Hand-over after the visit to the press shop

The customer builds robot grippers that move pressed steel panels between stations. They need a flat concave suction cup, ready to screw into the gripper. We expect 20,000 a year. It is a middle-priced product: buyers compare prices, but a dropped panel costs them more.

**Lifting**
- 1.8 kg per cup in slow, level lifts at -0.6 bar, with a safety factor of 2.
- At the deepest vacuum, -0.9 bar: 51 N straight pull, and 62 N sideways on dry sheet.
- Panels are flat or domed down to 40 mm radius, often oily. They may lie 7 degrees askew, or 4 mm too low for one cup in a row.
- No metal may touch the panel.

**Fitting the gripper**
- Ports are 1/4 NPT female to ASME B1.20.1, at 50 mm centres. Neighbouring cups must not touch, even when pressed flat.
- A cross channel lies 10 mm below each port's face. Nothing may reach it, even if overtightened.
- Fitters carry a 17 mm open wrench and use thread sealant.
- From port face to free lip: 26 mm at most.
- Mass: 15 g at most, since a gripper carries dozens.

**Upkeep**
- Whatever wears against the panels must be changed by hand, with the rest left in the port. It must still stay on under a 100 N pull if a panel snags.
- Grains of 0.6 mm and larger must not reach the vacuum line. The filter must be renewable on the bench.
- The hall runs at 15 to 40 °C.

**Our side**
We mould rubber and turn metal. The lathes have no driven tools, so every milled face costs a set-up. Assembly is by hand.

---

**How large a lip 1.8 kg needs**

With a factor of 2, 1.8 kg asks for 1.8 × 9.81 × 2 = 35 N at -0.6 bar. The ideal force is pressure times lip area, but a soft lip peels before that. I count on about 62% of it. A 30 mm lip then gives 707 mm² × 0.06 N/mm² × 0.62 = 26 N, which is too little. A 35 mm lip gives 962 × 0.06 × 0.62 = 36 N, so I take 35 mm. At -0.9 bar I rate it at 51 N.

A larger lip would pull more, but the ports are 50 mm apart and the skirt spreads as it flattens. Its slant is about 10.3 mm long. Pressed up by 5.5 mm, it could reach at most 42 mm across if the rubber didn't resist. That leaves 8 mm between neighbours.

**A wearing cup on a lasting fitting**

Rubber bonded to metal would hold best, but every worn lip would take a good fitting with it. A clamp ring allows a change, but adds a piece and a tool. I choose a cup whose neck stretches over a flange on the fitting and snaps in behind it. There are four pieces: cup, fitting, filter mesh and filter ring.

**Skirt and cleats**

The lip is 0.7 mm thick and round-edged, so that it follows the panel. The wall grows to about 2 mm at the root, which brings the skirt back after each lift. Seven degrees across 35 mm is 4.3 mm of height and a low panel needs 4 mm, so I allow a stroke of 5.5 mm.

Something must end that stroke before the panel meets metal. A continuous ring inside the skirt would stop it, but would also cut the lip off from the vacuum. Eighteen radial cleats stop it and leave gaps, about 1.4 mm wide at 19 mm diameter, that carry the vacuum outward. Long and short cleats alternate, because eighteen long ones would crowd together near the centre. Their level soles lie 5.5 mm above the free lip. They fade into the skirt at about 29 mm diameter, leaving a smooth sealing ring nearly 3 mm wide.

The cleats also put more rubber on the panel against sliding. The ideal clamping force at -0.9 bar is 962 × 0.09 = 87 N, so 62 N sideways needs a friction of 0.72. That is high even for dry sheet.

**Rubber soft enough to snap on**

The cup is two-part polyurethane of 50 Shore A, for its wear on oily steel. An ordinary injection-moulding polyurethane of about 85 Shore A is some five times as stiff. It would follow a dome poorly and make the snap too hard for a hand.

A metered charge is poured into a hot steel mould, pressed and cured. At 20,000 a year the steel mould is justified. It parts at the lip's outer edge and at the foot of the neck's funnel, away from the lip's sealing face. Band, neck and seat have 0.6 degrees of draft and the cleats 2 degrees.

**A joint to go on by hand and hold 100 N**

The neck's bore is moulded at 11 mm and sits on a 12 mm spigot. This 9% stretch is the seal. The neck is 5.7 mm long in a 5.5 mm groove, so it stays tight between collar and flange.

The flange is 16 mm across and stretches the bore by 45% in passing. Its nose slopes at 35 degrees to the axis and enters a funnel of the same angle, 14 mm wide at the mouth. The neck therefore spreads and doesn't roll under. I estimate a push of about 60 N with the neck wetted. The way back is a square shoulder. Between the rounded edges it bears on a ring from 12.4 to 15.4 mm, or 65 mm², so 100 N presses at 1.5 N/mm². The thick band around the flange resists the spreading.

**Keeping metal off the panel**

The flange's end stays 2 mm above the level soles. A dome of 40 mm radius rises 0.8 mm between the inner cleat noses and the centre, and squashed cleats take more. I countersink the spigot's end at 120 degrees, 12.5 mm wide, so that a dome neither touches metal nor shuts the 6 mm bore.

**A short taper thread**

Full standard make-up is 5.79 mm by hand plus three wrench turns of 1.411 mm, or 10.0 mm. That reaches the cross channel before any run-out or shank is added. I make the whole stub 9 mm long, so the collar stops it short of the channel.

The thread has 7.1 mm to its last full groove. I set the gauge plane 4.9 mm from the tip, which makes the thread 0.63 turn large, inside the ring gauge's one turn. In a basic port (7.1 - 4.9) / 1.411 = 1.6 wrench turns remain. In a port tapped one turn large only 0.6 remains, and the sealant must do more.

**Fitting: metal and set-ups**

The fitting's volume is about 3 cm³: 8 g in aluminium, 26 g in brass. The 15 g limit decides for aluminium 6061-T6, black anodised. Strength isn't critical. The 62 N side load at the soles acts 17.4 mm from the last full thread groove, where the section is 11.5 mm outside and 6 mm inside: about 8 N/mm².

Hexagon bar of 17 mm would save a milling set-up, but would give the neck about a third less seat than a 20 mm round collar with two flats. I accept the set-up. The thread end is turned first. The flats are then milled to 16.9 mm with the still plain spigot end in the jaws. Last, the spigot is turned with the collar gripped, so nothing clamps on the thread.

**Filter at the port end**

A mesh at the spigot's end would sit where domes need room, so it goes in the top of the bore. It is a bought disc of woven stainless wire, 7.3 mm across with 0.4 mm openings. An opening's diagonal is 0.57 mm. The mesh lies on a shoulder under a stainless ring turned from tube and pressed in flush.

The ring is 0.019 to 0.063 mm tight. If the mesh clogs, the vacuum pulls with 45 mm² × 0.09 = 4 N; I estimate the hold at 80 N or more. The tightest pair shares 0.8% of hoop strain, so ring or seat will yield slightly. A close-fitting drift from below pushes both out. It passes through the ring's 6 mm hole, so it can lift the ring only by the mesh's 0.65 mm rim, which may tear or pull out first. The ring's hole must shrink to 5 mm, so that a drift filling the 6 mm bore pushes on the ring itself; this takes about 30% off the air's passage there.

**Assembly and service**

Lay the mesh in, press the ring flush, wet the neck, stand the cup on a flat plate and push the fitting straight in until the collar touches all round. Then test for leaks at -0.6 bar. There are no cables or hoses; the air runs through the bore. On the gripper a worn cup is peeled off by hand and a wetted one pushed on with something flat.

**Check against the brief**

- 1.8 kg at -0.6 bar, and 51 N at -0.9 bar: to be tested. My estimates, 36 N and 51 N, leave almost no margin. At 1.8 kg a fast move uses up the reserve; about 1 kg is sensible there.
- 62 N sideways: to be tested. Oily sheet will hold less. If this or the straight pull falls short, the lip must grow into the 8 mm left between neighbours.
- 7 degrees askew, 4 mm low, 40 mm domes: the geometry allows each of them alone. I estimate a draw of 4.6 mm on dry sheet at -0.6 bar; to be tested.
- No metal on the panel: to be tested. Flat work on the soles is 2 mm clear, but a robot that presses on with 60 N or more on oily sheet can squash the cleats until metal touches, so its push must be limited.
- Port: the gauge limit is met at nominal size, with 0.63 of the one turn allowed. The 0.37 left is only 0.03 mm on the diameter, which turning and anodising must keep to. The standard's three wrench turns are missed, as the cross channel leaves no room for them; the buyer must be asked whether fewer will do, and sealing in large ports is to be tested.
- Cross channel: met, 9 mm at most.
- 17 mm wrench: met, 16.9 mm flats.
- Port face to lip: met, about 23 mm in a basic port and 24.3 mm in one a turn small.
- 50 mm centres: met, 42 mm at most.
- Mass: met, about 13 g.
- 100 N snag: missed at the worst. I estimate 107 N for a dry nominal cup, 88 N for a soft, loose one and 64 N if that one is still wet. All exceed the 51 N vacuum pull. The flange must become wider, and the cup's funnel, seat and band with it, until even the soft, loose, wet cup holds 100 N; its size has to be worked out and tested, as the cup will be harder to push on and peel off by hand.
- Change by hand: to be tested; the neck must be well wetted.
- Grains of 0.6 mm: met, 0.57 mm across an opening's diagonal. Thin slivers can pass end-on.
- Renewable filter: to be tested; the fitting must leave the port for it.
- 15 to 40 °C: to be tested.
- Middle price: not costed; the cost per cup must be worked out before release.

The model below still has the 16 mm flange and the ring with the 6 mm hole. Both hold up its release: with the first a snagged panel can pull a cup off, and with the second a clogged filter may be stuck in its fitting.

design.py (build123d, millimetres) builds the pieces and their assembly, and ends with product, the parts list, where each made piece names the folder of its shop programs. Its other words: bodies: what moves as one, the first standing still; joins: how the copies of a body hold; joints: a tree, each at 0 in the pose drawn; holds_by: the pair that keeps a setting, or hand, or load; order: each copy with the way it comes from, and how far; show: about six seconds of the product at work; stands: false if it is held, hung or bolted down; mounted: what a wall, door or bench holds; flexes: a piece that bends as the hinge; part_of: the larger machine; carries: the load of its use; yearly: how many are made in a year; spec: the ratings, loads, sizes and flows of such a product; turn: leaves its place by turning; tools: tool points with their payload; tolerances: datums, sizes and fits that matter, by piece.

FILE: design.py
"""Flat concave suction cup, 35 mm, on a 1/4 NPT male fitting with a mesh filter."""

import math

from build123d import *


# Cup; heights are above the free lip
SHORE_A = 50  # the stroke, the snap and the ratings hold for this hardness, +-5
CUP_GRADE = f"two-part polyurethane, {SHORE_A} Shore A, translucent blue"
LIP_D = 35.0
LIP_ROUND = 0.35
LIP_LEAN = 30.0  # the skirt leaves the lip at this angle to the axis
SKIRT_HEIGHT = 8.0
SKIRT_OUTER_R = 19.0
SKIRT_INNER_R = 28.0  # the wall grows from 0.7 at the lip to about 2 at the root
SKIRT_BLEND = 1.5
BAND_D = 22.0
BAND_HEIGHT = 10.0
BAND_RISE = 0.5
NECK_D = 20.0
NECK_BLEND = 0.3
CUP_HEIGHT = 15.0
CUP_DRAFT = 0.6  # on band, neck and seat
NECK_BORE = 11.0  # as moulded; the spigot stretches it by 9% to seal, the flange by 45% in passing
NECK_SQUEEZE = 0.2  # as moulded; keeps the neck tight between collar and flange
NECK_MOUTH = 1.5  # width of the funnel that takes the flange's nose
NECK_EDGE = 0.2  # round on the bore's lower edge, which slips over the flange
SEAT_D = 15.0  # grips the flange
SEAT_BLEND = 0.3
ROOF_HEIGHT = 7.9  # where the seat opens into the skirt

# Cleats under the skirt, long wide ones and short narrow ones in turn; the gaps carry the vacuum out to the lip
CLEAT_PAIRS = 9
CLEAT_TIP_D = 29.2
CLEAT_TIP_HEIGHT = 2.7
CLEAT_KNEE_D = 19.0  # inside this the soles are level
STROKE = 5.5  # height of the level soles, on which the work comes to rest
CLEAT_DRAFT = 2.0
CLEAT_SINK = 0.5  # how far a cleat is rooted in the wall
LONG_CLEAT_WIDTH = 2.0
LONG_CLEAT_NOSE_D = 16.2
SHORT_CLEAT_WIDTH = 1.5
SHORT_CLEAT_NOSE_D = 18.4

# Fitting; heights are above the collar's underside
FITTING_HEIGHT = 15.0
COLLAR_D = NECK_D
COLLAR_HEIGHT = 6.0
COLLAR_CHAMFER = 2.0
ACROSS_FLATS = 16.9  # takes a 17 mm wrench, ISO 691
SHANK_ROUND = 0.4  # for the turning tool's nose
TIP_D = 11.8
BORE_D = 6.0
DISH_D = 12.5  # countersink in the spigot's end, so that domed work neither touches metal nor shuts the bore
DISH_ANGLE = 120.0
SPIGOT_D = 12.0
SPIGOT_LENGTH = 5.5  # puts the flange inside the band, where the cup's wall is thickest
FLANGE_D = 16.0  # the wetted neck goes over it at about 60 N, and stays on to over 100 N when dry
FLANGE_THICK = 2.0  # its end stays 2 above flat work at full stroke
FLANGE_LAND = 0.5
FLANGE_LEAD = 35.0  # to the axis, as is the neck's funnel, so that it spreads the neck and doesn't roll it under
FLANGE_NOSE = 0.5
FLANGE_ROUND = 0.3  # spares the cup

# Port thread: 1/4-18 NPT male, ASME B1.20.1
PIPE_D = 13.716
PITCH = 25.4 / 18
TAPER = 1 / 16  # on the diameter; it makes the thread seal
GAUGE_PITCH_D = 12.487
HAND_TIGHT = 4.9
THREAD_DEPTH = 0.8 * PITCH
THREAD_ANGLE = 60.0
THREAD_FLAT = 0.06
THREAD_LENGTH = 7.1  # from the tip to the last full groove
THREAD_END_TURN = -60.0  # where the full groove ends, from the fitting's x axis
RUN_OUT_TURN = 36.0

# Filter: a wire mesh on a shoulder in the top of the bore, under a plain pressed ring; a drift pushes both out from below
RING_SEAT_D = 7.6  # as bored
RING_SEAT_LIMITS = [-0.022, 0]  # once anodised
RING_SEAT_CHAMFER = 0.1
RING_SEAT_ROUND = 0.15
RING_PRESS = 0.03  # interference in the bare seat, to which the anodising adds 0.01
RING_D = RING_SEAT_D + RING_PRESS
RING_HEIGHT = 1.0
RING_LEAD = 0.3  # length of its lead-in
RING_LEAD_ANGLE = 15.0
MESH_D = 7.3
MESH_WIRE = 0.2
MESH_OPENING = 0.4
MESH_THICK = 2 * MESH_WIRE
MESH_SQUEEZE = 0.04  # between ring and shoulder
RING_SEAT_DEPTH = RING_HEIGHT + MESH_THICK - MESH_SQUEEZE

# Places in the product
FLAT_TURN = 42.0
CLEAT_TURN = -98.0
FLANGE_HEIGHT = CUP_HEIGHT - SPIGOT_LENGTH
SHOULDER_HEIGHT = FLANGE_HEIGHT - NECK_SQUEEZE
THROAT_HEIGHT = CUP_HEIGHT - NECK_MOUTH / math.tan(math.radians(FLANGE_LEAD))
TOP = CUP_HEIGHT + FITTING_HEIGHT
SPIGOT_END = -SPIGOT_LENGTH - FLANGE_THICK

# Ratings, estimates for a cup of this size
TILT = round(math.degrees(math.atan(STROKE / LIP_D)))  # one side of the lip pressed flat, the other just touching
VACUUM = -0.9  # bar, the deepest
PULL_OFF = 51  # N at that vacuum; 36 at -0.6 bar
SHEAR = 62  # N at that vacuum; 51 at -0.6 bar
NECK_HOLD = 100  # N that the cup bears on its spigot
PAYLOAD = 1.8  # kg at -0.6 bar, with a safety factor of 2


def tan(degrees):
    return math.tan(math.radians(degrees))


def corner(sketch, x, y):
    """The sketch's vertex at (x, y)."""
    return sketch.vertices().sort_by_distance((x, y, 0))[0]


def make_cup():
    lip = Vector(LIP_D / 2 - LIP_ROUND, LIP_ROUND)
    lip_side = Vector(LIP_ROUND, 0).rotate(Axis.Z, LIP_LEAN)
    root = (BAND_D / 2, SKIRT_HEIGHT)
    band_top = (BAND_D / 2 - (BAND_HEIGHT - SKIRT_HEIGHT) * tan(CUP_DRAFT), BAND_HEIGHT)
    neck_foot = (NECK_D / 2, BAND_HEIGHT + BAND_RISE)
    neck_top = (NECK_D / 2 - (CUP_HEIGHT - neck_foot[1]) * tan(CUP_DRAFT), CUP_HEIGHT)
    seat_mouth = (SEAT_D / 2 + (SHOULDER_HEIGHT - ROOF_HEIGHT) * tan(CUP_DRAFT), ROOF_HEIGHT)
    knee, tip = Vector(CLEAT_KNEE_D / 2, STROKE), Vector(CLEAT_TIP_D / 2, CLEAT_TIP_HEIGHT)
    sole_end = tip + (tip - knee).normalized() * 2 * CLEAT_SINK
    cleats = ((LONG_CLEAT_WIDTH, LONG_CLEAT_NOSE_D, 0), (SHORT_CLEAT_WIDTH, SHORT_CLEAT_NOSE_D, 180 / CLEAT_PAIRS))
    with BuildPart() as cup:
        # Cleats: round-nosed ribs, trimmed to wedges between their soles and the wall
        with BuildSketch(Plane.XY.offset(sole_end.Y - CLEAT_SINK)):
            for width, nose_d, first in cleats:
                with PolarLocations((LIP_D + nose_d) / 4, CLEAT_PAIRS, first):
                    SlotOverall((LIP_D - nose_d) / 2, width)
        extrude(amount=ROOF_HEIGHT, taper=-CLEAT_DRAFT)
        with BuildSketch(Plane.XZ):
            Polygon((SEAT_D / 2, STROKE), knee, sole_end, (BAND_D / 2, SKIRT_HEIGHT - CLEAT_SINK),
                    (SEAT_D / 2, ROOF_HEIGHT + CLEAT_SINK), align=None)
        revolve(axis=Axis.Z, mode=Mode.INTERSECT)
        # Lip, skirt, band and neck
        with BuildSketch(Plane.XZ) as wall:
            with BuildLine():
                ThreePointArc(lip - lip_side, lip - Vector(0, LIP_ROUND), lip + lip_side)
                RadiusArc(lip + lip_side, root, -SKIRT_OUTER_R)
                Polyline(root, band_top, neck_foot, neck_top,
                         (NECK_BORE / 2 + NECK_MOUTH, CUP_HEIGHT), (NECK_BORE / 2, THROAT_HEIGHT),
                         (NECK_BORE / 2, SHOULDER_HEIGHT), (SEAT_D / 2, SHOULDER_HEIGHT), seat_mouth)
                RadiusArc(seat_mouth, lip - lip_side, SKIRT_INNER_R)
            make_face()
            fillet(corner(wall, *root), SKIRT_BLEND)
            fillet(corner(wall, *neck_foot), NECK_BLEND)
            fillet(corner(wall, *seat_mouth), SEAT_BLEND)
            fillet(corner(wall, SEAT_D / 2, SHOULDER_HEIGHT), FLANGE_ROUND)
            fillet(corner(wall, NECK_BORE / 2, SHOULDER_HEIGHT), NECK_EDGE)
        revolve(axis=Axis.Z)
    return cup.part


def crest_radius(z):
    """Radius of the taper thread's crest at height z of the fitting."""
    return (GAUGE_PITCH_D + THREAD_DEPTH + TAPER * (FITTING_HEIGHT - HAND_TIGHT - z)) / 2


def fitting_section():
    """The turned half section of the fitting: x is the radius, y the height."""
    nose = (FLANGE_D / 2 - (FLANGE_THICK - FLANGE_LAND) * tan(FLANGE_LEAD), SPIGOT_END)
    land = (FLANGE_D / 2, -SPIGOT_LENGTH - FLANGE_LAND)
    barb = (FLANGE_D / 2, -SPIGOT_LENGTH)
    shank_foot = (PIPE_D / 2, COLLAR_HEIGHT)
    taper_end = FITTING_HEIGHT - (PIPE_D - 2 * crest_radius(FITTING_HEIGHT)) / TAPER
    lead = (crest_radius(FITTING_HEIGHT) - TIP_D / 2) / (1 - TAPER / 2)
    floor = FITTING_HEIGHT - RING_SEAT_DEPTH
    dish_depth = (DISH_D - BORE_D) / 2 / tan(DISH_ANGLE / 2)
    with BuildSketch() as section:
        Polygon((DISH_D / 2, SPIGOT_END), nose, land, barb, (SPIGOT_D / 2, -SPIGOT_LENGTH), (SPIGOT_D / 2, 0),
                (COLLAR_D / 2, 0), (COLLAR_D / 2, COLLAR_HEIGHT - COLLAR_CHAMFER), (COLLAR_D / 2 - COLLAR_CHAMFER, COLLAR_HEIGHT),
                shank_foot, (PIPE_D / 2, taper_end), (TIP_D / 2 + lead, FITTING_HEIGHT - lead), (TIP_D / 2, FITTING_HEIGHT),
                (RING_SEAT_D / 2, FITTING_HEIGHT), (RING_SEAT_D / 2, floor), (BORE_D / 2, floor),
                (BORE_D / 2, SPIGOT_END + dish_depth), align=None)
        fillet(corner(section, *nose), FLANGE_NOSE)
        fillet([corner(section, *land), corner(section, *barb)], FLANGE_ROUND)
        fillet(corner(section, *shank_foot), SHANK_ROUND)
        fillet(corner(section, RING_SEAT_D / 2, floor), RING_SEAT_ROUND)
        chamfer(corner(section, RING_SEAT_D / 2, FITTING_HEIGHT), RING_SEAT_CHAMFER)
    return section.sketch


def thread_vee(turn, z, root):
    """The thread's groove in the plane through the axis at that turn."""
    depth = THREAD_DEPTH + THREAD_FLAT / 2
    mouth = THREAD_FLAT + 2 * depth * tan(THREAD_ANGLE / 2)
    with BuildSketch(Plane.XZ.rotated((0, 0, turn))) as vee:
        Polygon((root, z - THREAD_FLAT / 2), (root + depth, z - mouth / 2),
                (root + depth, z + mouth / 2), (root, z + THREAD_FLAT / 2), align=None)
    return vee.sketch


def make_fitting():
    end = FITTING_HEIGHT - THREAD_LENGTH
    root = crest_radius(end) - THREAD_DEPTH
    section = fitting_section()
    with BuildPart() as fitting:
        revolve(Plane.XZ * section, axis=Axis.Z)
        # Wrench flats
        with BuildSketch():
            with GridLocations(0, ACROSS_FLATS + COLLAR_D, 1, 2):
                Rectangle(COLLAR_D, COLLAR_D)
        extrude(amount=COLLAR_HEIGHT, mode=Mode.SUBTRACT)
        # Taper thread, from its end to past the tip, with a pair of flanks for each turn
        turns = math.ceil(THREAD_LENGTH / PITCH)
        with BuildLine(mode=Mode.PRIVATE):
            helix = Helix(PITCH, turns * PITCH, root, center=(0, 0, end), cone_angle=-math.degrees(math.atan(TAPER / 2)))
        path = Wire([helix.trim(k / turns, (k + 1) / turns) for k in range(turns)]).rotate(Axis.Z, THREAD_END_TURN)
        sweep(thread_vee(THREAD_END_TURN, end, root), path, is_frenet=True, mode=Mode.SUBTRACT)
        # Run-out: the groove rises to the shank's surface
        loft([thread_vee(THREAD_END_TURN - RUN_OUT_TURN * f, end - PITCH * RUN_OUT_TURN / 360 * f, root + (PIPE_D / 2 - root) * f)
              for f in (0, 0.25, 0.5, 0.75, 1)], mode=Mode.SUBTRACT)
    return fitting.part


def make_filter_ring():
    with BuildPart() as ring:
        with BuildSketch(Plane.XZ):
            Polygon((BORE_D / 2, 0), (RING_D / 2 - RING_LEAD * tan(RING_LEAD_ANGLE), 0), (RING_D / 2, RING_LEAD),
                    (RING_D / 2, RING_HEIGHT), (BORE_D / 2, RING_HEIGHT), align=None)
        revolve(axis=Axis.Z)
    return ring.part


def make_filter_mesh():
    pitch = MESH_WIRE + MESH_OPENING
    count = int(MESH_D / pitch)
    with BuildPart() as mesh:
        with BuildSketch():
            Circle(MESH_D / 2)
            with GridLocations(pitch, pitch, count, count):
                Rectangle(MESH_OPENING, MESH_OPENING, mode=Mode.SUBTRACT)
        extrude(amount=MESH_THICK)
    return mesh.part


if __name__ == "__main__":
    assembly = Compound(children=[
        Location((0, 0, CUP_HEIGHT), (0, 0, FLAT_TURN)) * make_fitting(),  # Fitting-1
        Location((0, 0, TOP - RING_HEIGHT)) * make_filter_ring(),  # Filter ring-1
        Location((0, 0, TOP - RING_SEAT_DEPTH - MESH_SQUEEZE / 2)) * make_filter_mesh(),  # Filter mesh-1
        Location((0, 0, 0), (0, 0, CLEAT_TURN)) * make_cup(),  # Cup-1
    ])

product = {
    "name": f"Flat concave suction cup, {LIP_D:g} mm, polyurethane {SHORE_A} Shore A, 1/4 NPT male, with mesh filter",
    "yearly": 20000,
    "part_of": "robot's vacuum gripper",
    "pieces": {
        "Cup": {"folder": "cup", "material": "rubber", "grade": CUP_GRADE, "shore_a": SHORE_A, "finish": "#2a80c4 clear"},
        "Fitting": {"folder": "fitting", "material": "aluminium 6061-T6", "finish": "black anodised",
                    "threads": [{"male": True, "d": PIPE_D, "pitch": PITCH, "from": [0, 0, FITTING_HEIGHT], "to": [0, 0, FITTING_HEIGHT - THREAD_LENGTH]}]},
        "Filter ring": {"folder": "filter_ring", "material": "stainless steel 304", "finish": "stainless steel"},
        "Filter mesh": {"bought": f"woven wire cloth disc {MESH_D} mm, {MESH_OPENING} mm openings, {MESH_WIRE} mm wire",
                        "material": "stainless steel 304", "finish": "stainless steel", "grams": 0.03},
    },
    # The press fit alone keeps ring and mesh out of the vacuum line
    "tolerances": {
        "Fitting": {"features": [{"at": [RING_SEAT_D / 2, 0, FITTING_HEIGHT - RING_HEIGHT / 2], "size": RING_SEAT_LIMITS}]},
        "Filter ring": {"features": [{"at": [RING_D / 2, 0, RING_HEIGHT / 2], "size": "js8"}]},
    },
    "bodies": {"fitting": ["Fitting-1", "Filter ring-1", "Filter mesh-1"], "cup": ["Cup-1"]},
    "joins": [
        ["Cup-1", "Fitting-1", "snap"],
        ["Filter ring-1", "Fitting-1", "press"],
    ],
    "joints": [{"name": "Skirt", "type": "turn-slide", "on": "fitting", "moves": "cup", "flexes": "Cup-1", "holds_by": "load",
                "at": [0, 0, FLANGE_HEIGHT], "axis": [0, 0, 1], "about": [0, 1, 0],
                "range": {"slide": [0, STROKE], "turn": [-TILT, TILT]}}],
    "order": [
        {"put": ["Fitting-1"]},
        {"put": ["Filter mesh-1"], "from": [0, 0, 1], "travel": 10},
        {"put": ["Filter ring-1"], "from": [0, 0, 1], "travel": 10},
        # The neck is wetted and pushed straight on, with the cleats lying on a flat plate; a worn cup is peeled off by hand
        {"put": ["Cup-1"], "from": [0, 0, -1], "travel": 15},
    ],
    "show": [
        {"move": {"skirt.turn": TILT}, "seconds": 0.8},
        {"move": {"skirt.turn": -TILT}, "seconds": 1.2},
        {"move": {"skirt.turn": 0}, "seconds": 0.6},
        {"move": {"skirt.slide": STROKE}, "seconds": 1.4},
        {"move": {"skirt.slide": STROKE}, "seconds": 1},
        {"move": {"skirt.slide": 0}, "seconds": 1},
    ],
    "tools": [{"on": "Cup-1", "at": [0, 0, 0], "payload_kg": PAYLOAD}],
    "carries": [{"on": ["Cup-1"], "newtons": PULL_OFF}],
    "stands": False,
    "mounted": ["Fitting-1"],  # screwed into the tool's port, with thread sealant, and fixed in use
    "spec": {
        "size": [LIP_D, LIP_D, TOP],
        "grams": 13,
        "mates": [["Fitting-1", "1/4 NPT"]],
        "loads": [{"on": "Cup-1", "newtons": NECK_HOLD, "way": [0, 0, -1]},
                  {"on": "Cup-1", "newtons": SHEAR, "way": [1, 0, 0], "at": [CLEAT_KNEE_D / 2, 0, STROKE]}],
        # The only supply is the tool's vacuum: between the cleats, up the bore and through the mesh
        "flows": [{"of": "air", "bar": VACUUM, "in": [0, 0, STROKE], "out": [0, 0, TOP - RING_HEIGHT / 2]}],
    },
}
